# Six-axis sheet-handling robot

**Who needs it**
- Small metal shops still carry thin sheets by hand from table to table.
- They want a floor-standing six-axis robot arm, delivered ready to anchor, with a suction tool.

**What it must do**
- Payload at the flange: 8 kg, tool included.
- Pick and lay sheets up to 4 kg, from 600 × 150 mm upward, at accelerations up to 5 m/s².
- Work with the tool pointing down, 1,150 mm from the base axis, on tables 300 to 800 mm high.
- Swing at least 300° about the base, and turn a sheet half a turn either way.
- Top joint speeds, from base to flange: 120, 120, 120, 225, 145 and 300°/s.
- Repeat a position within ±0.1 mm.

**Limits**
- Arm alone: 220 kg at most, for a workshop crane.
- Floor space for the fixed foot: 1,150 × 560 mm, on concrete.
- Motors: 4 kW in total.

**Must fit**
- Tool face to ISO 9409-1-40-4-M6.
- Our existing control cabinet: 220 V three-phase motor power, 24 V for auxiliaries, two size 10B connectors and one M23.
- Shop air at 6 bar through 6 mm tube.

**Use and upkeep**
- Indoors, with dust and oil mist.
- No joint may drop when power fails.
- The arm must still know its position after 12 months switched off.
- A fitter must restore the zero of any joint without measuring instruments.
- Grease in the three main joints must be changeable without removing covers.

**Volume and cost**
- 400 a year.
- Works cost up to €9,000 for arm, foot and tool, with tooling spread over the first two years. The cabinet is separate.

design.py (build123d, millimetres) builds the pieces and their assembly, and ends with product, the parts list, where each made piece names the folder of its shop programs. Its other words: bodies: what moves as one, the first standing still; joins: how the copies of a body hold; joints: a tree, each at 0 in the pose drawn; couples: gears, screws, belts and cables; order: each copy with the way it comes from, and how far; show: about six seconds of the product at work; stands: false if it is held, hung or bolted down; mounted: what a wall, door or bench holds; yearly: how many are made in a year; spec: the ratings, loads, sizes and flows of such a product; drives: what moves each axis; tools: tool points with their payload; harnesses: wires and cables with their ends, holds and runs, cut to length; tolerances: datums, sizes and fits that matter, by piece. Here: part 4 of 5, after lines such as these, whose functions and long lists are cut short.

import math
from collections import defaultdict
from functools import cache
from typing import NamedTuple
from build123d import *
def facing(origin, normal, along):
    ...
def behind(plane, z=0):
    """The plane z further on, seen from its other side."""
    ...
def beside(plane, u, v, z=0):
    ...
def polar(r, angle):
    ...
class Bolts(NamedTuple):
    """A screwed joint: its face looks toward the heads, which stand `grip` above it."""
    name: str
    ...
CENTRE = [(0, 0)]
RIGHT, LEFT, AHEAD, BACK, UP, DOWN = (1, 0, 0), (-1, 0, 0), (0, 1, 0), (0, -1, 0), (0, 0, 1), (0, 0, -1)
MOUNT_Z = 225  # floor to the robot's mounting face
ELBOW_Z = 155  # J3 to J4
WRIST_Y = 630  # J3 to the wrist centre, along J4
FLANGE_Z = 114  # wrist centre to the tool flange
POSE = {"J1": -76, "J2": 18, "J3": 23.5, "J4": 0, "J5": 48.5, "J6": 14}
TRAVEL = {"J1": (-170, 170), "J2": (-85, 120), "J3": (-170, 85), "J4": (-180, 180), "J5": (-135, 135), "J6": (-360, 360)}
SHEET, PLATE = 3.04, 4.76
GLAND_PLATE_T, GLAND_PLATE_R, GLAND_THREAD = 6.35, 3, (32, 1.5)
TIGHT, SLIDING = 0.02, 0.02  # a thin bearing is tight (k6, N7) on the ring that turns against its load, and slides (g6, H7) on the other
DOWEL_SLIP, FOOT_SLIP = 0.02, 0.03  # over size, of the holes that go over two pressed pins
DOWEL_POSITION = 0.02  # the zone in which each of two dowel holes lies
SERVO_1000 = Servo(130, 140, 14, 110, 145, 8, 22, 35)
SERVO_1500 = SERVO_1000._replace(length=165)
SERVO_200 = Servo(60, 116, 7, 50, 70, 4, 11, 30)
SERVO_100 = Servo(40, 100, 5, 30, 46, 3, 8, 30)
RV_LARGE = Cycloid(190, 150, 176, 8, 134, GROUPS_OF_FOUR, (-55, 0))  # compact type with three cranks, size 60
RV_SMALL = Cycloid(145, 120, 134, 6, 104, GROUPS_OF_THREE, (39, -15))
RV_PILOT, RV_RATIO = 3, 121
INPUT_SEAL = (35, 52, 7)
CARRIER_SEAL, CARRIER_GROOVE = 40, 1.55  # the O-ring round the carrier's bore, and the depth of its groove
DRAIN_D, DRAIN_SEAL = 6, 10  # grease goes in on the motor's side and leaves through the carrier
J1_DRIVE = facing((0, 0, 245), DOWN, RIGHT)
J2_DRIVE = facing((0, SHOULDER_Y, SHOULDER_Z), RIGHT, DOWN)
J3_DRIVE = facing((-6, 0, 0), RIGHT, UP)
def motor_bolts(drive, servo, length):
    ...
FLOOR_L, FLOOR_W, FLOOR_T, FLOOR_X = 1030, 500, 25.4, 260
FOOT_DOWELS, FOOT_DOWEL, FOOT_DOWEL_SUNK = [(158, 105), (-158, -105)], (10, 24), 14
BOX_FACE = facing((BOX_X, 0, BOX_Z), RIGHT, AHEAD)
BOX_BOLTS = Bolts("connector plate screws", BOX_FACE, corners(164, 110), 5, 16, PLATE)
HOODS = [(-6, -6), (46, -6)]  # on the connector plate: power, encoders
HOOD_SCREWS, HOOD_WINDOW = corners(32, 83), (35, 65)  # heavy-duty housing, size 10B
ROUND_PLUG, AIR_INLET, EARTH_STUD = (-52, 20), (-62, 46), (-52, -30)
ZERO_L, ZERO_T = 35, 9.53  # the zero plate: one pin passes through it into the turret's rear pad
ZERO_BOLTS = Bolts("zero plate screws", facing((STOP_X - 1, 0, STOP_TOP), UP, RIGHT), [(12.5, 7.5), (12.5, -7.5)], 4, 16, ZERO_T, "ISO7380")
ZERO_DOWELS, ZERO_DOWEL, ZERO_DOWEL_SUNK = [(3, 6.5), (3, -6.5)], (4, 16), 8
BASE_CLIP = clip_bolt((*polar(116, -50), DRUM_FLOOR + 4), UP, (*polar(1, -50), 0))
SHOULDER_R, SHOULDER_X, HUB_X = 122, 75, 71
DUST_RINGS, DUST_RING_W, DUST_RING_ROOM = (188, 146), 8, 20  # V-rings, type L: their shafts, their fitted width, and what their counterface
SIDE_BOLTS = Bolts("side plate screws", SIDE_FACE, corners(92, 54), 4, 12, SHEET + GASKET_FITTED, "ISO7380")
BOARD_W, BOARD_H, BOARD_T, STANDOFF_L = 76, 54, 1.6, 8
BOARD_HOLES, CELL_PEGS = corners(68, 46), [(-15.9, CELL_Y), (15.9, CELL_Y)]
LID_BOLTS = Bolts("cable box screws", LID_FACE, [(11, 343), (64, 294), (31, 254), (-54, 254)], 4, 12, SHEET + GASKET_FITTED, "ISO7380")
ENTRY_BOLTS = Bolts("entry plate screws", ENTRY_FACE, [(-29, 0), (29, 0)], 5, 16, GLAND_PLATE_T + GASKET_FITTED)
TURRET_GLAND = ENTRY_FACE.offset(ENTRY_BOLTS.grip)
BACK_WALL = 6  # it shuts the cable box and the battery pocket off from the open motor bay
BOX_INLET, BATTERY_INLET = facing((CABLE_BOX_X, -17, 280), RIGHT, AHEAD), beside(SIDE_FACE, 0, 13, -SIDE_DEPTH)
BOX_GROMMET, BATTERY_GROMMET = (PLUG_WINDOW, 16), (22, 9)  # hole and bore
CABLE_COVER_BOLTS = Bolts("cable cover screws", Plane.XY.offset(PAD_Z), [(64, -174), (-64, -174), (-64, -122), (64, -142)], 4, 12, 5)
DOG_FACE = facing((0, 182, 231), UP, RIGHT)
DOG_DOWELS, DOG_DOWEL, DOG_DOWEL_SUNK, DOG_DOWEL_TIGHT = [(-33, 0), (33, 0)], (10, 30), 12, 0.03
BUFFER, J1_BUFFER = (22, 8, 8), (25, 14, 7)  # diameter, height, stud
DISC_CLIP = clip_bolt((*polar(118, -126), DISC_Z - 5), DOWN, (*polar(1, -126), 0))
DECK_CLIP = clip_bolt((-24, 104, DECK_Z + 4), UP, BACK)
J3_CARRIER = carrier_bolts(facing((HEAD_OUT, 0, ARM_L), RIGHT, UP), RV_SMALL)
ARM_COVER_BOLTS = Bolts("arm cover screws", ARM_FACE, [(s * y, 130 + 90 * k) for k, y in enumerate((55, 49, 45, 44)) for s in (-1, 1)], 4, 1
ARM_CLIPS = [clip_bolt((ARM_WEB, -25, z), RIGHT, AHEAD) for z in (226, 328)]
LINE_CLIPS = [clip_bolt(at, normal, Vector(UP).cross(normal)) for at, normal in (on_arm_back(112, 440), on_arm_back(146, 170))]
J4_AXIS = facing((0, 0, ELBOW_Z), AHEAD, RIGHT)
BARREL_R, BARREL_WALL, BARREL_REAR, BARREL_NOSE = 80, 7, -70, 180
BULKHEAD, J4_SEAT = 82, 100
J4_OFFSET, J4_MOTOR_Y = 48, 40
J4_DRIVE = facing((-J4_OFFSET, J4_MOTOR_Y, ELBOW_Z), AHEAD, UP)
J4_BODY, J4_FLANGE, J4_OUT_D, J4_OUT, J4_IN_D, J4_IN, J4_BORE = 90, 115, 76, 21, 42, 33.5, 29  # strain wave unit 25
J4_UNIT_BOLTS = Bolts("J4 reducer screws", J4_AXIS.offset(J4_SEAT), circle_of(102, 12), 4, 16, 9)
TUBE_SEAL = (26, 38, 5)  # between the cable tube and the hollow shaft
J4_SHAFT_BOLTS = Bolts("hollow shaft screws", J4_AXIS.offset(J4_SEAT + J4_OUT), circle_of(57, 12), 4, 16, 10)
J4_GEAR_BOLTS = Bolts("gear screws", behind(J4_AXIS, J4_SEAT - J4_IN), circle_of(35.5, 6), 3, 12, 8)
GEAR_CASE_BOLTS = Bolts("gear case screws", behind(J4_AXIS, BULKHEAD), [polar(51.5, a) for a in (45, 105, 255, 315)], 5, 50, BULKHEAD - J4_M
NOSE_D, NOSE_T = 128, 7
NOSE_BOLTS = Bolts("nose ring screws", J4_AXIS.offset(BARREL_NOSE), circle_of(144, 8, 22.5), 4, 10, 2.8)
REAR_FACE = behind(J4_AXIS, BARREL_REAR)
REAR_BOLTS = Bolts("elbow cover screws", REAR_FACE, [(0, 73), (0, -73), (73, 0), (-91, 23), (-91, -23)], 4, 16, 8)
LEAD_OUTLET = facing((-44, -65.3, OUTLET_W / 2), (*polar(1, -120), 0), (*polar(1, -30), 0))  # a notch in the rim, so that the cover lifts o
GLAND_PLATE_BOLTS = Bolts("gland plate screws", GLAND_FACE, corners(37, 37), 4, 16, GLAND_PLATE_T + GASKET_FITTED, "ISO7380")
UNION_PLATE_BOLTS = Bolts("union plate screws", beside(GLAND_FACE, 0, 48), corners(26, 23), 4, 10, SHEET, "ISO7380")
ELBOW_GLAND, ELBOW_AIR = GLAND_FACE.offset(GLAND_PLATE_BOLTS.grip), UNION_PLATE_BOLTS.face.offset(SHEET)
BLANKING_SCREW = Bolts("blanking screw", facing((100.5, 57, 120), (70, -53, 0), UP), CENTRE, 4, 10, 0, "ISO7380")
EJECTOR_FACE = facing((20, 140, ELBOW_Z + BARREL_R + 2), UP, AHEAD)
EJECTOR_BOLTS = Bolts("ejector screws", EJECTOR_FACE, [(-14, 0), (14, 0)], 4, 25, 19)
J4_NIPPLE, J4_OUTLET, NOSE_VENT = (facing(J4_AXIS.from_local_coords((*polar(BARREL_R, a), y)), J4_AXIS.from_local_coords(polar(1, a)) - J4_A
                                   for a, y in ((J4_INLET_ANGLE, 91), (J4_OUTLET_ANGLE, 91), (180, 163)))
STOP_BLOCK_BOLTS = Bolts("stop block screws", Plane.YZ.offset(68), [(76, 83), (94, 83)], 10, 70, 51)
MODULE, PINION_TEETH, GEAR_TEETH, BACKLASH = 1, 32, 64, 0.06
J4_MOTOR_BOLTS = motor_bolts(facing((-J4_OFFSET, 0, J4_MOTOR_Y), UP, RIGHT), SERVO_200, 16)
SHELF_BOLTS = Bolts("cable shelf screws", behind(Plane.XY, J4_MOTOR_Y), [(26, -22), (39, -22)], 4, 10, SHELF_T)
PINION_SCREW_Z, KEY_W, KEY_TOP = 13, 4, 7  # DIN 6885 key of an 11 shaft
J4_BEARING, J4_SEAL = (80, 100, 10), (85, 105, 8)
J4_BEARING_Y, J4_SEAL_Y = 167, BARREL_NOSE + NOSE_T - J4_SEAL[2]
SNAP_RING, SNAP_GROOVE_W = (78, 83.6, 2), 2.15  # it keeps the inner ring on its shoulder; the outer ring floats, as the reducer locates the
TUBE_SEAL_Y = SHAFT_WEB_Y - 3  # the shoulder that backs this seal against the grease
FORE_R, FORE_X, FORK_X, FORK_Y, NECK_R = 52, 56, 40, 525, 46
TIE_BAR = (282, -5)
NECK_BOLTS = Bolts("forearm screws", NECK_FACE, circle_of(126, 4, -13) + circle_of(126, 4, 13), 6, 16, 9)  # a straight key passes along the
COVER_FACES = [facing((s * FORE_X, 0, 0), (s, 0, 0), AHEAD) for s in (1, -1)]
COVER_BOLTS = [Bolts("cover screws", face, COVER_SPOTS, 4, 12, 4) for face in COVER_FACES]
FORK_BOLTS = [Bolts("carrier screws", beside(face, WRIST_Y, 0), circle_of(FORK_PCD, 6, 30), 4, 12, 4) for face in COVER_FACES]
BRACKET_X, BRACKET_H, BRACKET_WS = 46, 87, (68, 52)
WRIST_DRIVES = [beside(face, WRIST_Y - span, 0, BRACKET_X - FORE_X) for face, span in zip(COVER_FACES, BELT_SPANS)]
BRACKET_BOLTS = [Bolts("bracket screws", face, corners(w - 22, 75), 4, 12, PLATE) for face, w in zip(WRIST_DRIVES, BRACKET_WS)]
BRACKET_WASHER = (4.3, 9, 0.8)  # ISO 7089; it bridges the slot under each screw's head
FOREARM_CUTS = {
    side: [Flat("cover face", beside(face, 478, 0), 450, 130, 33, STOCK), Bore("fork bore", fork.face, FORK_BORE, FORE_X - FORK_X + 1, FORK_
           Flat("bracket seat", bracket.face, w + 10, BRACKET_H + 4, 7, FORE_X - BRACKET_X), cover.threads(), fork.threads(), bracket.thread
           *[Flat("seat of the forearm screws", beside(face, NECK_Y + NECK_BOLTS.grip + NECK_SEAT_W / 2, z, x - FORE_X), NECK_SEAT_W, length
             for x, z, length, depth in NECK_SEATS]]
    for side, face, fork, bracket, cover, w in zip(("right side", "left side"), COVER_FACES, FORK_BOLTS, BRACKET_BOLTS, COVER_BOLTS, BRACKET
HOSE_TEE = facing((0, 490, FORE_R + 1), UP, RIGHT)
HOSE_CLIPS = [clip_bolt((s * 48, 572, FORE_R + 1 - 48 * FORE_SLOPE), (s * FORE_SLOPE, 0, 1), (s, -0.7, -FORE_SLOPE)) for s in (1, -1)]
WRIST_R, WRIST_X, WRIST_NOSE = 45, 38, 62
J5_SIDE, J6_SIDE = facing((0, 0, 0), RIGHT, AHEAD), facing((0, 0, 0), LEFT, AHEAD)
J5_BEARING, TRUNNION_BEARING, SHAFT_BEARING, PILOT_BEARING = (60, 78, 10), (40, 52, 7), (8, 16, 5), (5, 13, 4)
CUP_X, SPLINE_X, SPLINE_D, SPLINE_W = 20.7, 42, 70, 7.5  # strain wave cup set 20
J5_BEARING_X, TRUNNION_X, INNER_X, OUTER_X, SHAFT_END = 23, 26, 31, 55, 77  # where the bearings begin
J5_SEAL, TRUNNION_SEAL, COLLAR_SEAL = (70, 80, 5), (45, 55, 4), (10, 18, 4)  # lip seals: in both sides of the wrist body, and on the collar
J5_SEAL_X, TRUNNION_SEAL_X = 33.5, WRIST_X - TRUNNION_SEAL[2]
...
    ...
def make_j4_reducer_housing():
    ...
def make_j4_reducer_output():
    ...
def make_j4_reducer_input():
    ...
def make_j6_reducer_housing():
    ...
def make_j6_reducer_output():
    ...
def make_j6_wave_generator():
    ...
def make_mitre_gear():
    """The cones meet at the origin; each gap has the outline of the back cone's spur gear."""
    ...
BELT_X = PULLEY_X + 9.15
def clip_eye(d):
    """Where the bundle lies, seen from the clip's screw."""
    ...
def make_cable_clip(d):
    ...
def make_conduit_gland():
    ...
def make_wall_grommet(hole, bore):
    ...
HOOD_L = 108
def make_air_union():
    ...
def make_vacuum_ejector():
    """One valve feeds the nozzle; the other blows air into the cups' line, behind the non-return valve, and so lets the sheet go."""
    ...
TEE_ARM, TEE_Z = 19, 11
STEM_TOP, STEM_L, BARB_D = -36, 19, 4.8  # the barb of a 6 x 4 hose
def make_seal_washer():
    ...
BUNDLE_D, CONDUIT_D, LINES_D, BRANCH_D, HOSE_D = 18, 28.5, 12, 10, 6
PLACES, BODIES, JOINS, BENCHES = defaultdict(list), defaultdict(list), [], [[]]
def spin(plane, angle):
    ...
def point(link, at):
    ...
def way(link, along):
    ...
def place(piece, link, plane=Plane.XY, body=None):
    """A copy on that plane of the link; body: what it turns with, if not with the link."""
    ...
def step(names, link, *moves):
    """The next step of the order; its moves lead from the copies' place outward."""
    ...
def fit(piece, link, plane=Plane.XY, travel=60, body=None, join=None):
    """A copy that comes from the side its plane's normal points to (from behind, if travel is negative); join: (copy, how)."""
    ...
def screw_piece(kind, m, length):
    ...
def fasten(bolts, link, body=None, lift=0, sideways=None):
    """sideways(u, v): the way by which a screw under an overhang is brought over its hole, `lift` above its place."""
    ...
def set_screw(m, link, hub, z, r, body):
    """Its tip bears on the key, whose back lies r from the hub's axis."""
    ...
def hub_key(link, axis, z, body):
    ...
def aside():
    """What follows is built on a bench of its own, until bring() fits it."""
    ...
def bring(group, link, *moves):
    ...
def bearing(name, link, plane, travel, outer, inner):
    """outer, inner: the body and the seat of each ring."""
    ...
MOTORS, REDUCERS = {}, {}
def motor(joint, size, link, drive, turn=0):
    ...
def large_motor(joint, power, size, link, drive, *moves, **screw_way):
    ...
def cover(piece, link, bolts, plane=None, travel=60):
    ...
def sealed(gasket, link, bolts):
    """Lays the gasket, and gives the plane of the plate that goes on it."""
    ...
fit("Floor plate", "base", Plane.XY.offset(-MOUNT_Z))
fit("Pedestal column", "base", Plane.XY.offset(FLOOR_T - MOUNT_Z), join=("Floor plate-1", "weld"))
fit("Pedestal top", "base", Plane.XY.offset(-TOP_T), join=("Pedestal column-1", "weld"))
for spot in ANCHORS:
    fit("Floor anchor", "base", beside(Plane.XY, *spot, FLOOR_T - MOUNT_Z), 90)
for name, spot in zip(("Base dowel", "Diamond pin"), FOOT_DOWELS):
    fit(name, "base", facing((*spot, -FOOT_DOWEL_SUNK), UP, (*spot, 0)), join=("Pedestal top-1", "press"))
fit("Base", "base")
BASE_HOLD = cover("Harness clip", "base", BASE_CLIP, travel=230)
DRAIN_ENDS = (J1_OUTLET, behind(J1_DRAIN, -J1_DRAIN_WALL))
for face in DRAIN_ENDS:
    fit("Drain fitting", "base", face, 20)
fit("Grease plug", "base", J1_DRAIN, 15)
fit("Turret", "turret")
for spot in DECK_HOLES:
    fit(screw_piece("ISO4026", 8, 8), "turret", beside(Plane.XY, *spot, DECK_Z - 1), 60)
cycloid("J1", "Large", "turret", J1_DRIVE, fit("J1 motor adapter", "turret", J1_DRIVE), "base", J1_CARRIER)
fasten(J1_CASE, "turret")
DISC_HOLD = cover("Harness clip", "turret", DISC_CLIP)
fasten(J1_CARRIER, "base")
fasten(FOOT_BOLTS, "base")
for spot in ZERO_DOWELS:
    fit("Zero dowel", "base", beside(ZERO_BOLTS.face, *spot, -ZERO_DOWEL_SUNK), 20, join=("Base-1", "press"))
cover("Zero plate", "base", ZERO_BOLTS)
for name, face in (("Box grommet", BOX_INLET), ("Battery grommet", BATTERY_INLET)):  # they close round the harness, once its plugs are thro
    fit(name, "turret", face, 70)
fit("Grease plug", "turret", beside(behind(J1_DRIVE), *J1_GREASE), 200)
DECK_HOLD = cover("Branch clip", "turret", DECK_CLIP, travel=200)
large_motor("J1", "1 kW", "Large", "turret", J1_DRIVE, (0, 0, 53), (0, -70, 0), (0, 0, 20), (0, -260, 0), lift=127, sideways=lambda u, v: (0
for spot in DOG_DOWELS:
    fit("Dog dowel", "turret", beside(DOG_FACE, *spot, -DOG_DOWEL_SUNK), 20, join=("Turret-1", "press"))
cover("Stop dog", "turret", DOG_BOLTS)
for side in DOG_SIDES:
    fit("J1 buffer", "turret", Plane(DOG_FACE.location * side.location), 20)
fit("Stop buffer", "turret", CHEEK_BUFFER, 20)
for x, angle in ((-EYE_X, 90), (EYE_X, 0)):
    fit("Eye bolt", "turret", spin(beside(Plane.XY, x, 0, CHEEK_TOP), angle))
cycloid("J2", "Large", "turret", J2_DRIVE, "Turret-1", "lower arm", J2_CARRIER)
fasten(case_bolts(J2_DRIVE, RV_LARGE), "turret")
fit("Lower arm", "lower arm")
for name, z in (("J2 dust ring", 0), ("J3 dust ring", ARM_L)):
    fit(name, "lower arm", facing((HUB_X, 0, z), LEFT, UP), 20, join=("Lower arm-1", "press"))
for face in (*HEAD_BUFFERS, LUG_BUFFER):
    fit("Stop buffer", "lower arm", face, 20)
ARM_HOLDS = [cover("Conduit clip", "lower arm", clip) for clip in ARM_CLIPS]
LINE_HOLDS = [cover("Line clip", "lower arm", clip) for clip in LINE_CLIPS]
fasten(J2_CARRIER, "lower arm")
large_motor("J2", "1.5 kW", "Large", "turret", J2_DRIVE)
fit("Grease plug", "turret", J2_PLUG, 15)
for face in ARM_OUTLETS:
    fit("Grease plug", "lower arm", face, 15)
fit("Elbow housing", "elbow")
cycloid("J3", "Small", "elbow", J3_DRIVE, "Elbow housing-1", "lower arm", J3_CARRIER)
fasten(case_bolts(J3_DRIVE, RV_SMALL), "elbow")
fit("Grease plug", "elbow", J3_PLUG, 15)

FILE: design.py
cover("Stop block", "elbow", STOP_BLOCK_BOLTS)
fit("Grease nipple", "elbow", J4_NIPPLE, 15)
fit(screw_piece("ISO4026", 6, 6), "elbow", J4_OUTLET, 10)
fit(screw_piece("ISO4026", 5, 5), "elbow", NOSE_VENT, 10)
fasten(BLANKING_SCREW, "elbow")
bring("elbow", "elbow", (-150, 0, 0))
fasten(J3_CARRIER, "lower arm")
large_motor("J3", "1 kW", "Small", "elbow", J3_DRIVE)
cover("Union plate", "elbow", UNION_PLATE_BOLTS)
cover("Vacuum ejector", "elbow", EJECTOR_BOLTS)

# J4; the gear case goes onto the reducer, and the motor onto the case, with liquid gasket
aside()
step([place(f"J4 reducer {part}", "elbow", J4_UNIT_BOLTS.face, body) for part, body in (("housing", None), ("output", "forearm"), ("input", "J4 input"))], "elbow")
fit("J4 gear", "elbow", J4_GEAR_BOLTS.face, 20, "J4 input")
fasten(J4_GEAR_BOLTS, "elbow", "J4 input")
bring("J4 reducer", "elbow", (0, 140, 0))
fasten(J4_UNIT_BOLTS, "elbow")
aside()
fit("J4 gear case", "elbow", J4_AXIS)
fit("Cable tube", "elbow", J4_AXIS, -110, join=("J4 gear case-1", "press"))
cover("Cable shelf", "elbow", SHELF_BOLTS.on(behind(J4_AXIS, J4_MOTOR_Y)), J4_AXIS.offset(J4_MOTOR_Y), -30)
aside()
PINION_TURN = 180 / PINION_TEETH
motor("J4", "200 W", "elbow", J4_DRIVE, PINION_TURN)
fit("J4 pinion", "elbow", spin(J4_DRIVE, PINION_TURN), 30, "J4 rotor")
set_screw(4, "elbow", spin(J4_DRIVE, PINION_TURN), PINION_SCREW_Z, KEY_TOP, "J4 rotor")
bring("J4 motor", "elbow", (0, -120, 0))
fasten(motor_bolts(J4_DRIVE, SERVO_200, J4_MOTOR_BOLTS.length), "elbow")
bring("J4 drive", "elbow", (0, -220, 0))
fasten(GEAR_CASE_BOLTS, "elbow")
aside()
fit("Hollow shaft", "elbow", J4_AXIS, body="forearm")
fit("Cable tube seal", "elbow", behind(J4_AXIS, TUBE_SEAL_Y), 30, "forearm", ("Hollow shaft-1", "press"))
aside()
fit("Nose ring", "elbow", J4_AXIS)
fit("J4 shaft seal", "elbow", behind(J4_AXIS, BARREL_NOSE + NOSE_T), -30, join=("Nose ring-1", "press"))
bring("nose ring", "elbow", (0, -80, 0))
bearing("J4 bearing", "elbow", J4_AXIS.offset(J4_BEARING_Y), -70, ("elbow", None), ("forearm", "Hollow shaft-1"))
fit("Snap ring", "elbow", J4_AXIS.offset(J4_BEARING_Y - SNAP_RING[2]), -70, "forearm", ("Hollow shaft-1", "snap"))
bring("hollow shaft", "elbow", (0, 90, 0))
fasten(J4_SHAFT_BOLTS, "elbow", "forearm")
fasten(NOSE_BOLTS, "elbow")  # last, once the turning shaft has centred the ring
step([place("Forearm", "forearm")], "forearm", (0, 40, 0))
fasten(NECK_BOLTS, "forearm", lift=WRIST_Y)
# The arm harness comes off its board with both glands and their plates on the conduit; its plugs go in through the windows, one after the other
for name, link, bolts in (("Entry", "turret", ENTRY_BOLTS), ("Gland", "elbow", GLAND_PLATE_BOLTS)):
    seat = sealed(f"{name} gasket", link, bolts)
    aside()
    fit(f"{name} plate", link, seat)
    fit("Conduit gland", link, seat.offset(GLAND_PLATE_T), 20)
    bring(f"conduit end at the {link}", link, seat.z_dir * 25)
    fasten(bolts, link)
fit("Air union", "elbow", ELBOW_AIR, 30)  # the harness is in; its hose is drawn out through this hole and pushed into the union


# J6 is built on the bench and goes into the wrist body, which then slides into the fork
def mitre_shaft(link, axis, housing, outer_body, body, seal=False):
    aside()
    shaft = fit("Mitre shaft", link, axis, body=body)
    bearing("Shaft bearing", link, axis.offset(INNER_X), 55, (outer_body, housing), (body, shaft))
    bring(f"{body} with bearing", link, axis.z_dir * -60)
    if seal:
        fit("Collar seal", link, behind(axis, INNER_X - 0.5), 30, join=(housing, "press"))
    hub_key(link, axis, MITRE_KEY_Z, body)
    gear = fit("Mitre gear", link, axis, -30, body)
    set_screw(4, link, axis, MITRE_SCREW_Z, HUB_KEY_TOP, body)
    bearing("Shaft bearing", link, axis.offset(OUTER_X), 35, (outer_body, housing), (body, shaft))
    hub_key(link, axis, END_KEY_Z, body)
    return gear


def pulley(bore, axis, body):
    name = fit(f"Pulley bore {bore}", "forearm", axis.offset(PULLEY_X), 30, body)
    set_screw(4, "forearm", axis, HUB_SCREW_Z, HUB_KEY_TOP if bore == 8 else KEY_TOP, body)
    return name


J5_AXIS, CROSS_AXIS = (beside(face, WRIST_Y, 0, -FORE_X) for face in COVER_FACES)
aside()
fit("Wrist body", "wrist")
for face in MITRE_PORTS:
    fit("Grease plug", "wrist", face, 15)
aside()
J6_MITRE = mitre_shaft("wrist", Plane.XY, fit("J6 bearing housing", "wrist"), "wrist", "J6 input")
fit("J6 wave generator", "wrist", Plane.XY, 30, "J6 input")
set_screw(4, "wrist", Plane.XY, J6_SCREW_Z, HUB_KEY_TOP, "J6 input")
fit(screw_piece("ISO4026", 5, 5), "wrist", J6_PORT, 10)
fit("Nose O-ring", "wrist", J6_BOLTS.face.offset(-NOSE_O_RING_ROOM[1] / 2), -70)
bring("J6 cartridge", "wrist", (0, 0, 70))
fit("Face O-ring", "wrist", Plane.XY.offset(J6_SEAT + FACE_RING_ROOM[1] / 2), 20)
step([place("J6 reducer housing", "wrist"), place("J6 reducer output", "flange")], "wrist", (0, 0, 30))
fasten(J6_BOLTS, "wrist")
cover("Tool flange", "flange", FLANGE_BOLTS, Plane.XY)
bearing("J5 bearing", "wrist", J5_SIDE.offset(J5_BEARING_X), 30, ("wrist", "Wrist body-1"), ("forearm", None))
bearing("Trunnion bearing", "wrist", J6_SIDE.offset(TRUNNION_X), 30, ("wrist", "Wrist body-1"), ("forearm", None))
fit("J5 seal", "wrist", behind(J5_SIDE, J5_SEAL_X + J5_SEAL[2]), -20, join=("Wrist body-1", "press"))
fit("Trunnion seal", "wrist", behind(J6_SIDE, WRIST_X), -20, join=("Wrist body-1", "press"))
for spot in CUP_DOWELS:
    fit("Cup dowel", "wrist", beside(CUP_BOLTS.face, *spot, -CUP_DOWEL_SUNK), 30, join=("Wrist body-1", "press"))
bring("wrist", "forearm", (0, 150, 0))

# J5, from the right
cover("J5 carrier", "forearm", FORK_BOLTS[0], J5_AXIS)
fit("J5 flexspline", "wrist", J5_SIDE)
cover("Flexspline clamp", "wrist", CUP_BOLTS, J5_SIDE)
bearing("Pilot bearing", "wrist", J5_SIDE.offset(CUP_X + 3), 60, ("wrist", "Flexspline clamp-1"), ("J5 input", None))
fit("Face O-ring", "forearm", J5_AXIS.offset(SPLINE_X - FACE_RING_ROOM[1] / 2), 30)
fit("J5 circular spline", "forearm", J5_AXIS)
aside()
fit("J5 shaft", "forearm", J5_AXIS, body="J5 input")
hub_key("forearm", J5_AXIS, WAVE_KEY_Z, "J5 input")
fit("J5 wave generator", "forearm", J5_AXIS, -45, "J5 input")
set_screw(3, "forearm", J5_AXIS, WAVE_SCREW_Z, HUB_KEY_TOP, "J5 input")
fit("Shim ring", "forearm", J5_AXIS.offset(CIRCLIP_GROOVE[2]), -30, "J5 input")
fit("Circlip", "forearm", J5_AXIS.offset(CIRCLIP_GROOVE[2] - CIRCLIP_T), -30, "J5 input", ("J5 shaft-1", "snap"))
bring("J5 input", "forearm", (60, 0, 0))
aside()
fit("J5 cap", "forearm", J5_AXIS)
bearing("Shaft bearing", "forearm", J5_AXIS.offset(OUTER_X), -20, ("forearm", "J5 cap-1"), ("J5 input", "J5 shaft-1"))
fit("Collar seal", "forearm", behind(J5_AXIS, OUTER_X - 0.5), 20, join=("J5 cap-1", "press"))
fit("Face O-ring", "forearm", J5_AXIS.offset(J5_CAP.start + FACE_RING_ROOM[1] / 2), -20)
bring("cap", "forearm", (60, 0, 0))
fasten(SPLINE_BOLTS.on(J5_AXIS.offset(SPLINE_X)), "forearm")
for face in J5_PORTS:
    fit(screw_piece("ISO4026", 5, 5), "forearm", Plane(J5_AXIS.location * face.location), 10)
hub_key("forearm", J5_AXIS, END_KEY_Z, "J5 input")
PULLEYS = {"J5": [pulley(8, J5_AXIS, "J5 input")]}

# The trunnion with the J6 cross shaft, from the left
aside()
CROSS_SHAFT = spin(CROSS_AXIS, POSE["J5"] + 180 / MITRE_TEETH)
CROSS_MITRE = mitre_shaft("forearm", CROSS_SHAFT, fit("Trunnion", "forearm", CROSS_AXIS), "forearm", "J6 cross shaft", seal=True)
PULLEYS["J6"] = [pulley(8, CROSS_SHAFT, "J6 cross shaft")]
fit("Trunnion shim", "forearm", FORK_BOLTS[1].face, -60)
bring("trunnion", "forearm", (-70, 0, 0))
fasten(FORK_BOLTS[1], "forearm")

# Wrist motors and belts; each motor slides forward in its slots to take the belt
for joint, size, servo, drive, bolts, length in zip(("J5", "J6"), ("200 W", "100 W"), (SERVO_200, SERVO_100), WRIST_DRIVES, BRACKET_BOLTS, (12, 10)):
    aside()
    motor(joint, size, "forearm", spin(drive, 180), 180)
    fit(f"{joint} motor bracket", "forearm", drive, 40)
    fasten(motor_bolts(drive, servo, length), "forearm")
    PULLEYS[joint].insert(0, pulley(servo.shaft, drive.offset(-BRACKET_X), f"{joint} rotor"))
    bring(f"{joint} motor", "forearm", drive.z_dir * 150)
    step([place("Bracket washer", "forearm", beside(drive, *spot, bolts.grip)) for spot in bolts.spots], "forearm", drive.z_dir * 20)
    fasten(bolts._replace(grip=bolts.grip + BRACKET_WASHER[2]), "forearm")
    fit(f"{joint} belt", "forearm", drive.offset(BELT_X - BRACKET_X), 20)

# Connectors, battery and covers
aside()
fit("Connector plate", "base", BOX_FACE)
for spot in HOODS:
    face = beside(BOX_FACE, *spot, PLATE)
    step([place("Heavy-duty socket", "base", face), place("Heavy-duty hood", "base", face)], "base", (30, 0, 0))
    fasten(Bolts("socket screws", face, HOOD_SCREWS, 4, 10, 4), "base")
step([place(piece, "base", beside(BOX_FACE, *ROUND_PLUG, PLATE)) for piece in ("Round socket", "Round plug")], "base", (30, 0, 0))
fit("Air union", "base", beside(BOX_FACE, *AIR_INLET, PLATE), 30)
fit("Earth stud", "base", behind(beside(BOX_FACE, *EARTH_STUD), -0.8), 15)
bring("connector plate", "base", (60, 0, 0))
fasten(BOX_BOLTS, "base")

SIDE_SEAT = sealed("Side gasket", "turret", SIDE_BOLTS)
BOARD_FACE = behind(SIDE_SEAT, SHEET - STANDOFF_L)
aside()
fit("Side plate", "turret", SIDE_SEAT)
for spot in BOARD_HOLES:
    fit("Standoff", "turret", beside(BOARD_FACE, *spot, -STANDOFF_L), -15, join=("Side plate-1", "press"))
cover("Battery board", "turret", Bolts("board screws", BOARD_FACE, BOARD_HOLES, 3, 6, BOARD_T))
bring("battery", "turret", (-60, 0, 0))
fasten(SIDE_BOLTS, "turret")
cover("Cable box lid", "turret", LID_BOLTS, sealed("Lid gasket", "turret", LID_BOLTS))
cover("Cable cover", "turret", CABLE_COVER_BOLTS, travel=100)
cover("Arm cover", "lower arm", ARM_COVER_BOLTS)
step([place("Grommet", "elbow", Plane(REAR_FACE.location * LEAD_OUTLET.location))], "elbow", (0, -40, 0))
cover("Elbow cover", "elbow", REAR_BOLTS, travel=80)
for bolts in COVER_BOLTS:
    cover("Forearm cover", "forearm", bolts)
fit("Hose tee", "forearm", HOSE_TEE, 15)
HOSE_HOLDS = [cover("Hose clip", "forearm", clip) for clip in HOSE_CLIPS]

# Suction tool, 2.3 kg of the payload; its five cups hold 480 N: a sheet of 4 kg swung at 5 m/s2 calls for 158 N clean and 478 N oily
TOOL = Plane.XY.offset(FLANGE_Z)
BEAM_Z = TOOL_PLATE[2] + BEAM_H / 2
POST_FACES = [beside(TOOL, x, 0, TOOL_PLATE[2] + BEAM_H) for x, _, _ in POSTS]
TEE_FACES = [facing((x, BEAM_W / 2, FLANGE_Z + BEAM_Z), AHEAD, LEFT) for x in TEES]
ELBOW_FACE = facing((-TEES[1], -BEAM_W / 2, FLANGE_Z + BEAM_Z), BACK, RIGHT)
fit("Tool dowel", "flange", beside(TOOL, *TOOL_DOWEL[0], -6), 20, join=("Tool flange-1", "press"))
cover("Tool adapter", "flange", TOOL_BOLTS.on(TOOL))
aside()
fit("Tool beam", "flange", beside(TOOL, BEAM_X, 0, BEAM_Z))
NUT_FACES = [beside(face, *spot) for face in POST_FACES for spot in POST_FOOT_BOLTS.spots] + [*TEE_FACES, ELBOW_FACE]
for face in sorted(NUT_FACES, key=lambda face: face.origin.X):
    step([place("Slot nut", "flange", face)], "flange", (BEAM_X + BEAM_L / 2 + 15 - face.origin.X, 0, 0))
for side in (-1, 1):
    fit("Beam cap", "flange", facing((BEAM_X + side * BEAM_L / 2, 0, FLANGE_Z + BEAM_Z), (side, 0, 0), AHEAD), 20, join=("Tool beam-1", "press"))
CUPS = []
for face, bar, (_, angle, cups) in zip(POST_FACES, ("Long cup bar", "Short cup bar", "Single cup bar"), POSTS):
    aside()
    fit("Post foot", "flange", face)
    fit("Tool post", "flange", face.offset(POST_FOOT[2]))
    fasten(POST_BOLT.on(behind(face, POST_FOOT[2])), "flange")
    bring(f"post of the {bar.lower()}", "flange", (0, 0, 30))
    fasten(POST_FOOT_BOLTS.on(face), "flange")
    top = spin(face.offset(POST_FOOT[2] + POST_L), angle)
    cover(bar, "flange", BAR_BOLT.on(top))
    for x in cups:
        CUPS.append(spin(beside(top, x, 0, PLATE), -angle or 90))  # the ovals lie along the beam, but across it on the long bar, clear of the beam screws
        step([place(piece, "flange", CUPS[-1]) for piece in ("Cup stem", "Suction cup")], "flange", (0, 0, 45))
        fit("Stem nut", "flange", behind(beside(top, x, 0)), 40)
for face in TEE_FACES:
    fit("Hose tee", "flange", face, 15)
fit("Hose elbow", "flange", ELBOW_FACE, 15)
bring("suction frame", "flange", (0, 0, 40))
fasten(BEAM_BOLTS.on(TOOL.offset(TOOL_PLATE[2])), "flange")

# ================================================================ Wiring where it runs inside
# The cabinet with the six amplifiers and the stop circuit is left out; its stop relay opens the motor contactors and drops the brake supply.
#   Motor power  220 V three-phase from one amplifier each: J1, J3 4 A, J2 6 A, J4, J5 1.6 A, J6 1 A (three times that at peak); first heavy-duty connector
#   Brakes       24 V from each amplifier's brake output: J1 to J3 0.8 A, J4 to J6 0.3 A; round connector
#   Encoders     5 V 0.15 A and an RS-485 pair from each amplifier; second heavy-duty connector
#   Backup       3.6 V 0.1 mA an encoder, from the cell on the battery board
#   Ejector      24 V 0.05 A each for its supply and its blow-off valve, from two outputs of the cabinet: one pale cable; its vacuum switch to an input: the other.
#                To lay a sheet down, the supply valve shuts and the blow-off valve opens for 0.2 s
#   Air          6 bar, from the union on the connector plate through the arm to the ejector
def end(on, by, link, at, out, **more):
    return {**({"on": on} if on else {}), "by": by, "at": point(link, at), "out": way(link, out), **more}


def socket(on, by, link, mouth):
    return end(on, by, link, mouth.origin, mouth.z_dir, row=way(link, mouth.x_dir), keyed="power and encoder plugs differ; like plugs by the length and the marker of their lead")


def hold(link, at, along, **by):
    return {**by, "at": point(link, at), "along": way(link, Vector(along).normalized())}


def clipped(clip, link, bolt, d):
    return hold(link, bolt.face.from_local_coords(clip_eye(d)), bolt.face.y_dir, by=clip)


def led(link, *points):
    return [point(link, at) for at in points]


def run(*via, cover="sleeve"):
    return {"via": list(via), "cover": cover}


def on_plate(spot, z):
    return BOX_FACE.from_local_coords((*spot, PLATE + z))


def part_at(name, by, stage, link, at, onward, row):
    """An inline plug pair, where the harness `stage` goes on from the one before it."""
    onward, words = Vector(onward).normalized(), {"body": link, "row": way(link, Vector(row).normalized())}
    ENDS[stage - 1][name] = end(None, by, link, at, -onward, mates=f"{STAGES[stage]}.{name}", **words)
    ENDS[stage][name] = end(None, by, link, at, onward, mates=f"{STAGES[stage - 1]}.{name}", **words)


def contacts(k, stage):
    """(plug, pin) of motor k's phases, earth, brake pair, encoder cores and backup cores where that harness begins; past the last, at the motor."""
    if stage == 0:
        return [(plug, count * k + pin) for plug, count in (("power", 4), ("brakes", 2), ("signals", 5), ("battery", 2)) for pin in range(1, count + 1)] + [("battery", 13 + k)]
    name, n = (f"J{k + 1}", 0) if stage > k // 2 else (STAGES[stage].lower(), k - 2 * stage)
    return [(f"{name} {plug}", count * n + pin) for plug, count in (("power", 6), ("encoder", 8)) for pin in range(1, count + 1)]


# Three harnesses, finished on the board, serve two motors each; they part in the turret's cable box and under the elbow cover
STAGES = ("Body", "Arm", "Wrist")
HEAVY_CONTACTS = {"amps": 10, "mm2": 2.5, "row": way("base", UP), "keyed": "by coding pins"}
ENDS = [{**{name: end(f"Heavy-duty hood-{k}", "heavy-duty 42", "base", on_plate(spot, -12), LEFT, drawn=f"Heavy-duty socket-{k}", **HEAVY_CONTACTS)
            for k, name, spot in zip((1, 2), ("power", "signals"), HOODS)},
         "brakes": end("Round plug-1", "M23 12", "base", on_plate(ROUND_PLUG, -10), LEFT, drawn="Round socket-1"),
         "earth": end("Earth stud-1", "ring M4", "base", on_plate(EARTH_STUD, -PLATE), UP, row=way("base", LEFT)),
         "air in": end("Air union-2", "fitting", "base", on_plate(AIR_INLET, -18), LEFT),
         "battery": {"board": "Battery board-1", "ref": "J1"}},
        {"air out": end("Air union-1", "fitting", "elbow", ELBOW_AIR.offset(-18).origin, LEFT)}, {}]
for name, by, at in (("arm power", "Micro-Fit 2x12", (128, 10, 298)), ("arm encoder", "DF11 2x16", (140, 14, 298)), ("arm air", "fitting", (151, 8, 296))):
    part_at(name, by, 1, "turret", at, TURRET_GLAND.z_dir, TURRET_GLAND.x_dir)
for name, by, z in (("wrist power", "Micro-Fit 2x6", 169), ("wrist encoder", "DF11 2x8", 156)):
    part_at(name, by, 2, "elbow", (36, -96, z), (-1, -0.1, 0), (0.1, -1, 0))
WIRES = [[["PE", "power.PE", "earth.1", "AWG16 PTFE green-yellow"]], [], []]  # the earth contact makes first, and bonds the hood
CABLES = [*[[{"kind": "PU hose 6x4 black", "d": HOSE_D, "from": a, "to": b}] for a, b in (("air in", "arm air"), ("arm air", "air out"))], []]
for k, (joint, link, drive, mouths, amps) in enumerate((
        ("J1", "turret", J1_DRIVE, large_servo_sockets(SERVO_1000, 1), 4), ("J2", "turret", J2_DRIVE, large_servo_sockets(SERVO_1500, -1), 6),
        ("J3", "elbow", J3_DRIVE, large_servo_sockets(SERVO_1000, 1), 4), ("J4", "elbow", J4_DRIVE, small_servo_sockets(SERVO_200), 1.6),
        ("J5", "forearm", spin(WRIST_DRIVES[0], 180), small_servo_sockets(SERVO_200), 1.6), ("J6", "forearm", spin(WRIST_DRIVES[1], 180), small_servo_sockets(SERVO_100), 1))):
    large = amps > 2
    for plug, part, by, mouth in zip(("power", "encoder"), ("stator", "encoder"), ("M12 power 6", "M8 8") if large else ("Micro-Fit 2x3", "Nano-Fit 2x4"), mouths):
        ENDS[k // 2][f"{joint} {plug}"] = socket(MOTORS[joint][part], by, link, Plane(drive.location * mouth.location))
    size, brake_size, brake_amps = ("AWG18 PTFE", "AWG22 PTFE", 0.8) if large else ("AWG22 PTFE", "AWG24 PTFE", 0.3)
    singles = [*[(f"{joint} {phase}", f"{size} {colour}", amps) for phase, colour in zip("UVW", ("red", "white", "black"))], ("PE", f"{size} green-yellow"),
               *[(f"{joint} brake{pole}", f"{brake_size} {colour}", brake_amps) for pole, colour in zip("+-", ("brown", "blue"))]]
    # Each screen goes through every plug on a pin of its own, to the encoder's case
    data = [(f"{joint} {net}", colour, 0.15) for net, colour in (("5V", "red"), ("0V", "black"), ("SD+", "green"), ("SD-", "yellow"), ("screen", "grey"))]
    backup = [("BAT", "brown", 0.001), ("GND", "blue", 0.001), ("SCREEN", "grey", 0.001)]
    for stage in range(k // 2 + 1):
        pairs = list(zip(contacts(k, stage), contacts(k, stage + 1)))
        WIRES[stage] += [[net, "%s.%d" % a, "%s.%d" % b, *wire] for (net, *wire), (a, b) in zip(singles, pairs)]
        for kind, d, cores, pins in (("4x0.14 screened robot cable, twisted pairs", 4, data, pairs[6:11]), ("2x0.14 screened robot cable, twisted pair", 2.8, backup, pairs[11:])):
            CABLES[stage].append({"kind": kind, "d": d, "from": pins[0][0][0], "to": pins[0][1][0], "cores": [[net, str(a[1]), str(b[1]), *core] for (net, *core), (a, b) in zip(cores, pins)]})
SHELF_HOLDS = [hold("elbow", (x, J4_MOTOR_Y - back, ELBOW_Z + lift), AHEAD, tie="Cable shelf-1") for (x, back), lift in zip(SHELF_TIES, (-1.5, 1))]
CONDUIT = "conduit 21"
# The body harness is clipped into the open drum, and to the turret while that hangs over it
HARNESSES = [{"name": name, "ends": ends, "wires": wires, "cables": cables, **way_of} for name, ends, wires, cables, way_of in zip(STAGES, ENDS, WIRES, CABLES, (
    {"after": "Base-1",
     "holds": {"box": hold("base", (150, -22, 76), (-0.6, -0.65, -0.45)), "drum": clipped(BASE_HOLD, "base", BASE_CLIP, BUNDLE_D), "disc": clipped(DISC_HOLD, "turret", DISC_CLIP, BUNDLE_D),
               "inlet": hold("turret", BOX_INLET.offset(-BACK_WALL / 2).origin, RIGHT, by="Box grommet-1"),
               "well": hold("turret", (72, -76, 277), (0.4, 0.9, 0)), "deck": clipped(DECK_HOLD, "turret", DECK_CLIP, BRANCH_D), "scoop": hold("turret", (-70, 74, 372), (-0.25, 0, 1))},
     "runs": [["power", 105, "box"], ["signals", 125, "box"], ["brakes", 115, "box"], ["air in", 130, "box"], ["earth", 120, "box"], run("box", 120, "drum"),
              run("drum", 720, *led("base", *[(*polar(134, a), z) for a, z in ((-85, 40), (-120, 40), (-150, 41), (-180, 50), (-203, 80), (-210, 120), (-203, 161), (-180, 192), (-150, 200))]), "disc"),
              run("disc", 225, *led("turret", (-35, -134, 212), (-2, -138, 243), (30, -122, 272)), "well"),
              run("well", 80, *led("turret", (86, -82, 298), (82, -78, 318)), "J1 power"), run("well", 155, *led("turret", (93, -72, 300), (72, -86, 335), (46, -72, 362)), "J1 encoder"),
              run("well", 260, *led("turret", (80, -20, 260), (80, 55, 256), (45, 88, 254)), "deck"),
              run("deck", 150, *led("turret", (-66, 82, 285)), "scoop"), run("scoop", 75, "J2 power"), run("scoop", 150, *led("turret", (-100, 84, 420), (-140, 100, 450)), "J2 encoder"),
              run("deck", 190, *led("turret", (-70, 74, 266), (-70, 32, 302), *[BATTERY_INLET.offset(z).origin for z in (-BACK_WALL - 4, 4)]), "battery"),
              run("well", 78, *led("turret", (78, -38, 279)), "inlet"), ["inlet", 42, "arm power"], ["inlet", 58, "arm encoder"], ["inlet", 66, "arm air"]]},
    {"after": "Forearm-1",
     "holds": {"lower gland": hold("turret", TURRET_GLAND.offset(16).origin, TURRET_GLAND.z_dir, by="Conduit gland-1"),
               "arm foot": clipped(ARM_HOLDS[0], "lower arm", ARM_CLIPS[0], CONDUIT_D), "arm head": clipped(ARM_HOLDS[1], "lower arm", ARM_CLIPS[1], CONDUIT_D),
               "upper gland": hold("elbow", ELBOW_GLAND.offset(16).origin, RIGHT, by="Conduit gland-2"), "shelf": SHELF_HOLDS[1],
               "J4 fork": hold("elbow", (14, -44, 190), LEFT), "J3 fork": hold("elbow", (-14, -83, 122), (-0.85, 0, -0.5))},
     "runs": [["arm power", 64, "lower gland"], ["arm encoder", 65, "lower gland"], ["arm air", 76, "lower gland"],
              run("lower gland", 440, *led("turret", (160, 130, 385), (178, 178, 440), (180, 200, 520)), *led("lower arm", (176, 4, 150)), "arm foot", cover=CONDUIT),
              run("arm foot", 102, "arm head", cover=CONDUIT),
              run("arm head", 508, *led("lower arm", (205, 4, 415), (245, 88, 462)), *led("elbow", (212, 140, 85)), "upper gland", cover=CONDUIT),
              ["upper gland", 125, *led("elbow", (100, 122, 140), (80, 122, 162)), "air out"],
              run("upper gland", 173, *led("elbow", (98, 116, 139), (78, 88, 146), (64, 52, 153)), "shelf"),
              run("shelf", 95, *led("elbow", (46, -30, 178)), "J4 fork"), run("J4 fork", 85, "J4 power"), run("J4 fork", 68, "J4 encoder"),
              run("shelf", 165, *led("elbow", (56, -58, 154), (36, -82, 136)), "J3 fork"),
              run("J3 fork", 125, *led("elbow", (-41, -80, 88), (-58, -86, 68), (-80, -80, 70)), "J3 power"), run("J3 fork", 190, *led("elbow", (-47, -80, 91), (-75, -96, 60), (-120, -80, 42)), "J3 encoder"),
              ["shelf", 122, *led("elbow", (56, -70, 170)), "wrist power"], ["shelf", 122, *led("elbow", (60, -70, 162)), "wrist encoder"]]},
    {"after": "Forearm-1",
     "holds": {"axis": SHELF_HOLDS[0], "neck": hold("forearm", (0, TIE_BAR[0], 0.5), AHEAD, tie="Forearm-1"), "bay": hold("forearm", (10, 385, 40.5), AHEAD, by="tape", on="Forearm-1")},
     "runs": [["wrist power", 64, "axis"], ["wrist encoder", 62, "axis"], run("axis", 375, *led("elbow", (0, 40, ELBOW_Z), (0, 130, ELBOW_Z)), "neck"),
              ["neck", 85, *led("forearm", (3, 316, -14), (5, 331, -24)), "J5 power"], ["neck", 110, *led("forearm", (-16, 314, -16), (-44, 330, -28)), "J5 encoder"],
              run("neck", 115, *led("forearm", (5, 325, 24)), "bay"), ["bay", 96, "J6 power"], ["bay", 90, *led("forearm", (28, 420, 31)), "J6 encoder"]]}))]


def single(name, cable, first, last, *via, **more):
    HARNESSES.append({"name": name, "ends": {"a": first, "b": last}, "runs": [["a", *via, "b"]], "cables": [{**kind, "from": "a", "to": "b"} for kind in cable], **more})


RED_HOSE = [{"kind": "PU hose 6x4 red", "d": HOSE_D}]
ON_FLOOR = FLOOR_T - MOUNT_Z
for k, name, kind, spot in zip((1, 2), ("Power cable", "Encoder cable"), ("25x1 screened grey cable", "24x0.25 screened grey cable, twisted pairs"), HOODS):
    single(name, [{"kind": kind, "d": 18}], end(f"Heavy-duty socket-{k}", "heavy-duty 42", "base", on_plate(spot, HOOD_L), RIGHT, drawn=f"Heavy-duty hood-{k}", **HEAVY_CONTACTS),
           end(None, "open", "base", (760, 175 + spot[0] / 2, ON_FLOOR + 10), (-0.85, -0.5, 0)), 572, *led("base", (470, 30 + spot[0], 40), (600, 105 + spot[0] / 2, -150)))
single("Brake cable", [{"kind": "12x0.5 grey cable", "d": 11}], end("Round socket-1", "M23 12", "base", on_plate(ROUND_PLUG, 64), RIGHT, drawn="Round plug-1"),
       end(None, "open", "base", (765, 145, ON_FLOOR + 6), (-0.85, -0.5, 0)), 640, *led("base", (440, -20, 70), (600, 65, -150)))
single("Air supply", RED_HOSE, end("Air union-2", "fitting", "base", on_plate(AIR_INLET, 16), RIGHT), end(None, "open", "base", (300, -235, ON_FLOOR + 5), (0.7, 0.7, 0)),
       610, *led("base", (400, -70, 100), (450, -100, -50), (390, -150, -165)))
single("J1 drain hose", [{"kind": "PU hose 8x6 black", "d": DRAIN_HOSE_D}],
       *[end(f"Drain fitting-{k}", "fitting", "base", face.offset(DRAIN_FITTING_L).origin, face.z_dir) for k, face in enumerate(DRAIN_ENDS, 1)], 124, after="Drain fitting-2")
single("Ejector feed", RED_HOSE, end("Air union-1", "fitting", "elbow", ELBOW_AIR.offset(16).origin, RIGHT), end("Vacuum ejector-1", "fitting", "elbow", EJECTOR_FACE.from_local_coords((0, -24, 10)), RIGHT),
       205, *led("elbow", (172, 128, 220), (125, 136, 254)))
single("Forearm hose", RED_HOSE, end("Vacuum ejector-1", "fitting", "elbow", EJECTOR_FACE.from_local_coords((44, 8, 10)), AHEAD),
       end("Hose tee-1", "fitting", "forearm", HOSE_TEE.from_local_coords((0, -TEE_ARM, TEE_Z)), BACK), 430, *led("forearm", (40, 225, 80), (98, 280, 5), (104, 350, 10), (40, 420, 66)))


def fitting_port(fitting, link, face, x, y):
    return end(fitting, "fitting", link, face.from_local_coords((x * TEE_ARM, y * TEE_ARM, TEE_Z)), face.x_dir * x + face.y_dir * y)


def tee_port(k, x, y):
    return fitting_port(f"Hose tee-{k}", *(("flange", TEE_FACES[k - 2]) if k > 1 else ("forearm", HOSE_TEE)), x, y)


def barb(k):
    return end(f"Cup stem-{k}", "fitting", "flange", CUPS[k - 1].offset(STEM_TOP).origin, DOWN)


ELBOW_IN, ELBOW_OUT = (fitting_port("Hose elbow-1", "flange", ELBOW_FACE, *port) for port in ((0, -1), (1, 0)))
for name, side, inlet, clip, bolt in zip(("Right tool hose", "Left tool hose"), (1, -1), (ELBOW_IN, tee_port(3, 0, -1)), HOSE_HOLDS, HOSE_CLIPS):
    single(name, RED_HOSE, tee_port(1, side, 0), inlet, 95, *led("forearm", (side * 46, 520, 62)), "fork", 510,
           *led("forearm", (side * 150, 640, 50)), *led("flange", (side * 190, 50, 60)), holds={"fork": clipped(clip, "forearm", bolt, HOSE_D)})
single("Right beam hose", RED_HOSE, ELBOW_OUT, tee_port(2, 0, -1), 190, *led("flange", (140, -44, 125), (165, -25, 85), (182, 20, 78)))
single("Left beam hose", RED_HOSE, tee_port(3, 1, 0), tee_port(4, -1, 0), 68)
for k, port, length, via in ((1, (2, 1, 0), 145, (110, 36, 165)), (2, (2, -1, 0), 120, (240, 34, 168)), (3, (4, 0, -1), 190, (-145, 68, 100)), (4, (3, -1, 0), 170, (-22, 34, 168)), (5, (4, 1, 0), 165, (-245, 20, 168))):
    single(f"Cup hose {k}", RED_HOSE, tee_port(*port), barb(k), length, *led("flange", via))
EJECTOR_CABLES = [{"kind": "3x0.5 white robot cable", "d": LINES_D / 2, "cores": [[net, str(pin), str(pin), colour, 0.05] for pin, (net, colour) in enumerate(zip(nets, ("brown", "black", "blue")), first)]}
                  for first, nets in ((1, ("suck", "blow off", "valves 0V")), (4, ("switch 24V", "vacuum reached", "switch 0V")))]
single("Ejector cables", EJECTOR_CABLES, end("Vacuum ejector-1", "lead", "elbow", EJECTOR_FACE.from_local_coords((-23, -13, 11)), RIGHT),
       end(None, "open", "base", (740, -185, ON_FLOOR + 8), LEFT), 505, *led("elbow", (85, 108, 246), (124, 76, 200), (138, 28, 90)), *led("lower arm", (148, -30, 572), (136, -76, 515)), "head", 275, "foot",
       2100, *led("turret", (190, 100, 420)), *led("base", (215, 175, 100), (235, 175, -130), *[(x, y, ON_FLOOR + 8) for x, y in ((330, 160), (510, 110), (580, 30), (510, -50), (390, -80), (360, -150), (450, -205))]),
       holds={name: clipped(clip, "lower arm", bolt, LINES_D) for name, clip, bolt in zip(("head", "foot"), LINE_HOLDS, LINE_CLIPS)})


# ================================================================ Joints and drives
def hinge(name, on, moves, link, at, axis):
    joint = {"name": name, "type": "hinge", "on": on, "moves": moves, "at": point(link, at), "axis": way(link, axis)}
    return {**joint, "range": [end - POSE[name] for end in TRAVEL[name]]} if name in TRAVEL else joint


def shaft(name, link, plane, z):
    return hinge(name, link, name, link, plane.offset(z).origin, plane.z_dir)


JOINTS = [hinge("J1", "base", "turret", "turret", J1_DRIVE.offset(75).origin, UP), hinge("J2", "turret", "lower arm", "lower arm", (HUB_X, 0, 0), LEFT),
          hinge("J3", "lower arm", "elbow", "elbow", (HUB_X, 0, 0), LEFT), hinge("J4", "elbow", "forearm", "forearm", (0, J4_SEAT + J4_OUT, 0), AHEAD),
          hinge("J5", "forearm", "wrist", "wrist", (0, 0, 0), LEFT), hinge("J6", "wrist", "flange", "wrist", (0, 0, J6_OUT - 8), UP),
          shaft("J1 rotor", "turret", J1_DRIVE, -10), shaft("J2 rotor", "turret", J2_DRIVE, -10), shaft("J3 rotor", "elbow", J3_DRIVE, -10),
          shaft("J4 input", "elbow", J4_AXIS, BULKHEAD), shaft("J4 rotor", "elbow", J4_DRIVE, -5),
          shaft("J5 input", "forearm", J5_AXIS, OUTER_X), shaft("J5 rotor", "forearm", WRIST_DRIVES[0], -5),
          shaft("J6 input", "wrist", Plane.XY, OUTER_X), shaft("J6 cross shaft", "wrist", J6_SIDE, OUTER_X), shaft("J6 rotor", "forearm", WRIST_DRIVES[1], -5)]
COUPLES = [*[{"follows": f"{joint} rotor", "drive": joint, "ratio": sense * RV_RATIO, "between": REDUCERS[joint], "unit": True} for joint, sense in (("J1", 1), ("J2", -1), ("J3", 1))],
           {"follows": "J4 input", "drive": "J4", "ratio": -50, "between": ["J4 reducer input-1", "J4 reducer output-1"], "unit": True},
           {"follows": "J4 rotor", "drive": "J4 input", "ratio": -GEAR_TEETH / PINION_TEETH, "between": ["J4 pinion-1", "J4 gear-1"]},
           {"follows": "J5 input", "drive": "J5", "ratio": 80, "between": ["J5 wave generator-1", "J5 flexspline-1"], "unit": True},
           {"follows": "J5 rotor", "drive": "J5 input", "between": PULLEYS["J5"], "belt": "J5 belt-1"},
           {"follows": "J6 input", "drive": "J6", "ratio": -50, "between": ["J6 wave generator-1", "J6 reducer output-1"], "unit": True},
           {"follows": "J6 cross shaft", "drive": "J6 input", "ratio": -1, "between": [CROSS_MITRE, J6_MITRE]},
           # This belt passes J5: the J6 motor also turns one degree for each degree of J5, which the couple leaves out
           {"follows": "J6 rotor", "drive": "J6 cross shaft", "between": PULLEYS["J6"], "belt": "J6 belt-1"}]
# Rated and peak torque: the motor's through the gearing at 0.7 to 0.8 efficiency, or the reducer's own rating where that is lower
# At top speed the J4 motor runs at 3750 rpm; the others stay under their rated speed
RATINGS = {"J1": (385, 1150, 120), "J2": (580, 1500, 120), "J3": (167, 412, 120), "J4": (39, 98, 225), "J5": (34, 74, 145), "J6": (11, 33, 300)}
DRIVES = [{"joint": joint, "by": [MOTORS[joint]["stator"], MOTORS[joint]["rotor"]], "rated": rated, "peak": peak, "speed": speed, "brake": True, **({"with": "J5"} if joint == "J6" else {})}
          for joint, (rated, peak, speed) in RATINGS.items()]


# ================================================================ Close positions
def close_holes(face, spots, d):
    return [{"at": [round(v, 3) for v in face.from_local_coords((*spot, -2))], "d": d, "position": DOWEL_POSITION} for spot in spots]


# Pairs of dowel holes are reamed in one set-up and measured; the tool flange is clocked in on its recess
CLOSE = {"Base": close_holes(ZERO_BOLTS.face, ZERO_DOWELS, ZERO_DOWEL[0] - TIGHT / 2),
         "Zero plate": close_holes(Plane.XY.offset(ZERO_T), ZERO_DOWELS, ZERO_DOWEL[0] + DOWEL_SLIP),
         "Turret": close_holes(DOG_FACE, DOG_DOWELS, DOG_DOWEL[0] - DOG_DOWEL_TIGHT),
         "Stop dog": close_holes(behind(Plane.XY), DOG_DOWELS, DOG_DOWEL[0] + DOWEL_SLIP),
         "Tool flange": close_holes(TOOL, CENTRE, TOOL_FLANGE.inside[-1][0]) + close_holes(TOOL, TOOL_DOWEL, TOOL_DOWEL_D),
         "Tool adapter": close_holes(Plane.XY, CENTRE, TOOL_PILOT[0]) + close_holes(behind(Plane.XY), TOOL_DOWEL, TOOL_DOWEL_D)}

def copies(piece, shape):
    return [location * shape for location in PLACES[piece]]


if __name__ == "__main__":
    assembly = Compound(children=[
        *copies("Floor plate", make_floor_plate()),  # Floor plate
        *copies("Pedestal column", make_pedestal_column()),  # Pedestal column
        *copies("Pedestal top", make_pedestal_top()),  # Pedestal top
        *copies("Floor anchor", make_floor_anchor()),  # Floor anchor
        *copies("Base dowel", make_dowel(*FOOT_DOWEL)),  # Base dowel
        *copies("Diamond pin", make_diamond_pin()),  # Diamond pin
        *copies("Turret", make_turret()),  # Turret
        *copies("J1 motor adapter", make_j1_motor_adapter()),  # J1 motor adapter
        *copies("Input shaft seal", make_shaft_seal(INPUT_SEAL)),  # Input shaft seal
        *copies("Large cycloidal carrier", make_cycloid_carrier(RV_LARGE)),  # Large cycloidal carrier
        *copies("Large cycloidal case", make_cycloid_case(RV_LARGE)),  # Large cycloidal case
        *copies("Large O-ring", make_o_ring(RV_LARGE.body - 3.2)),  # Large O-ring
        *copies("Carrier O-ring", make_o_ring(CARRIER_SEAL)),  # Carrier O-ring
        *copies("Drain O-ring", make_o_ring(DRAIN_SEAL)),  # Drain O-ring
        *copies("Cap screw M8x40", make_screw("ISO4762", 8, 40)),  # Cap screw M8x40
        *copies("Harness clip", make_cable_clip(BUNDLE_D)),  # Harness clip
        *copies("Cap screw M5x10", make_screw("ISO4762", 5, 10)),  # Cap screw M5x10
        *copies("Base", make_base()),  # Base
        *copies("Cap screw M10x35", make_screw("ISO4762", 10, 35)),  # Cap screw M10x35
        *copies("Hex bolt M16x35", make_screw("ISO4017", 16, 35)),  # Hex bolt M16x35
        *copies("Zero plate", make_zero_plate()),  # Zero plate
        *copies("Zero dowel", make_dowel(*ZERO_DOWEL)),  # Zero dowel
        *copies("Button screw M4x16", make_screw("ISO7380", 4, 16)),  # Button screw M4x16
        *copies("Drain fitting", make_drain_fitting()),  # Drain fitting
        *copies("Set screw M8x8", make_screw("ISO4026", 8, 8)),  # Set screw M8x8
        *copies("Box grommet", make_wall_grommet(*BOX_GROMMET)),  # Box grommet
        *copies("Battery grommet", make_wall_grommet(*BATTERY_GROMMET)),  # Battery grommet
        *copies("Cap screw M4x12", make_screw("ISO4762", 4, 12)),  # Cap screw M4x12
        *copies("Grease plug", make_grease_plug()),  # Grease plug
        *copies("Branch clip", make_cable_clip(BRANCH_D)),  # Branch clip
        *copies("Servo 1 kW stator", make_large_servo_case(SERVO_1000, 1)),  # Servo 1 kW stator
        *copies("Servo 1 kW brake", make_large_servo_brake(SERVO_1000)),  # Servo 1 kW brake
        *copies("Servo 1 kW encoder", make_large_servo_encoder(SERVO_1000, 1)),  # Servo 1 kW encoder
        *copies("Servo 1 kW rotor", make_large_servo_rotor(SERVO_1000)),  # Servo 1 kW rotor
        *copies("Large cycloidal input gear", make_input_gear()),  # Large cycloidal input gear
        *copies("Seal washer", make_seal_washer()),  # Seal washer
        *copies("Cap screw M6x25", make_screw("ISO4762", 6, 25)),  # Cap screw M6x25
        *copies("Cap screw M8x25", make_screw("ISO4762", 8, 25)),  # Cap screw M8x25
        *copies("Stop dog", make_stop_dog()),  # Stop dog
        *copies("Dog dowel", make_dowel(*DOG_DOWEL)),  # Dog dowel
        *copies("J1 buffer", make_buffer(*J1_BUFFER)),  # J1 buffer
        *copies("Stop buffer", make_buffer(*BUFFER)),  # Stop buffer
        *copies("Eye bolt", make_eye_bolt()),  # Eye bolt
        *copies("Conduit gland", make_conduit_gland()),  # Conduit gland
        *copies("Cap screw M8x30", make_screw("ISO4762", 8, 30)),  # Cap screw M8x30
        *copies("Lower arm", make_lower_arm()),  # Lower arm
        *copies("J2 dust ring", make_dust_ring(DUST_RINGS[0])),  # J2 dust ring
        *copies("J3 dust ring", make_dust_ring(DUST_RINGS[1])),  # J3 dust ring
        *copies("Conduit clip", make_cable_clip(CONDUIT_D)),  # Conduit clip
        *copies("Line clip", make_cable_clip(LINES_D)),  # Line clip
        *copies("Servo 1.5 kW stator", make_large_servo_case(SERVO_1500, -1)),  # Servo 1.5 kW stator
        *copies("Servo 1.5 kW brake", make_large_servo_brake(SERVO_1500)),  # Servo 1.5 kW brake
        *copies("Servo 1.5 kW encoder", make_large_servo_encoder(SERVO_1500, -1)),  # Servo 1.5 kW encoder
        *copies("Servo 1.5 kW rotor", make_large_servo_rotor(SERVO_1500)),  # Servo 1.5 kW rotor
        *copies("Elbow housing", make_elbow_housing()),  # Elbow housing
        *copies("Small cycloidal carrier", make_cycloid_carrier(RV_SMALL)),  # Small cycloidal carrier
        *copies("Small cycloidal case", make_cycloid_case(RV_SMALL)),  # Small cycloidal case
        *copies("Small O-ring", make_o_ring(RV_SMALL.body - 3.2)),  # Small O-ring
        *copies("Cap screw M6x30", make_screw("ISO4762", 6, 30)),  # Cap screw M6x30
        *copies("Stop block", make_stop_block()),  # Stop block
        *copies("Cap screw M10x70", make_screw("ISO4762", 10, 70)),  # Cap screw M10x70
        *copies("Grease nipple", make_grease_nipple()),  # Grease nipple
        *copies("Set screw M6x6", make_screw("ISO4026", 6, 6)),  # Set screw M6x6
        *copies("Entry gasket", make_entry_gasket()),  # Entry gasket
        *copies("Entry plate", make_entry_plate()),  # Entry plate
        *copies("Gland gasket", make_gland_gasket()),  # Gland gasket
        *copies("Gland plate", make_gland_plate()),  # Gland plate
        *copies("Union plate", make_union_plate()),  # Union plate
        *copies("Small cycloidal input gear", make_input_gear()),  # Small cycloidal input gear
        *copies("Vacuum ejector", make_vacuum_ejector()),  # Vacuum ejector
        *copies("Cap screw M4x25", make_screw("ISO4762", 4, 25)),  # Cap screw M4x25
        *copies("J4 reducer housing", make_j4_reducer_housing()),  # J4 reducer housing
        *copies("J4 reducer output", make_j4_reducer_output()),  # J4 reducer output
        *copies("J4 reducer input", make_j4_reducer_input()),  # J4 reducer input
        *copies("J4 gear", make_j4_gear()),  # J4 gear
        *copies("Cap screw M3x12", make_screw("ISO4762", 3, 12)),  # Cap screw M3x12
        *copies("Cap screw M4x16", make_screw("ISO4762", 4, 16)),  # Cap screw M4x16
        *copies("J4 gear case", make_j4_gear_case()),  # J4 gear case
        *copies("Cable tube", make_cable_tube()),  # Cable tube
        *copies("Cable shelf", make_cable_shelf()),  # Cable shelf
        *copies("Cap screw M4x10", make_screw("ISO4762", 4, 10)),  # Cap screw M4x10
        *copies("Servo 200 W stator", make_small_servo_case(SERVO_200)),  # Servo 200 W stator
        *copies("Servo 200 W brake", make_small_servo_brake(SERVO_200)),  # Servo 200 W brake
        *copies("Servo 200 W encoder", make_small_servo_encoder(SERVO_200)),  # Servo 200 W encoder
        *copies("Servo 200 W rotor", make_small_servo_rotor(SERVO_200)),  # Servo 200 W rotor
        *copies("J4 pinion", make_j4_pinion()),  # J4 pinion
        *copies("Set screw M4x5", make_screw("ISO4026", 4, 5)),  # Set screw M4x5
        *copies("Cap screw M5x50", make_screw("ISO4762", 5, 50)),  # Cap screw M5x50
        *copies("Nose ring", make_nose_ring()),  # Nose ring
        *copies("J4 bearing outer ring", make_thin_bearing_ring(J4_BEARING, outer=True)),  # J4 bearing outer ring
        *copies("J4 bearing inner ring", make_thin_bearing_ring(J4_BEARING, outer=False)),  # J4 bearing inner ring
        *copies("J4 shaft seal", make_shaft_seal(J4_SEAL)),  # J4 shaft seal
        *copies("Snap ring", make_snap_ring()),  # Snap ring
        *copies("Hollow shaft", make_hollow_shaft()),  # Hollow shaft
        *copies("Cable tube seal", make_shaft_seal(TUBE_SEAL)),  # Cable tube seal
        *copies("Forearm", make_forearm()),  # Forearm
        *copies("Cap screw M6x16", make_screw("ISO4762", 6, 16)),  # Cap screw M6x16
        *copies("Air union", make_air_union()),  # Air union
        *copies("Wrist body", make_wrist_body()),  # Wrist body
        *copies("J6 bearing housing", make_j6_bearing_housing()),  # J6 bearing housing
        *copies("Mitre shaft", make_mitre_shaft()),  # Mitre shaft
        *copies("Shaft bearing outer ring", make_bearing_ring(SHAFT_BEARING, outer=True)),  # Shaft bearing outer ring
        *copies("Shaft bearing inner ring", make_bearing_ring(SHAFT_BEARING, outer=False)),  # Shaft bearing inner ring
        *copies("Hub key", make_hub_key()),  # Hub key
        *copies("Mitre gear", make_mitre_gear()),  # Mitre gear
        *copies("J6 wave generator", make_j6_wave_generator()),  # J6 wave generator
        *copies("Set screw M5x5", make_screw("ISO4026", 5, 5)),  # Set screw M5x5
        *copies("J6 reducer housing", make_j6_reducer_housing()),  # J6 reducer housing
        *copies("J6 reducer output", make_j6_reducer_output()),  # J6 reducer output
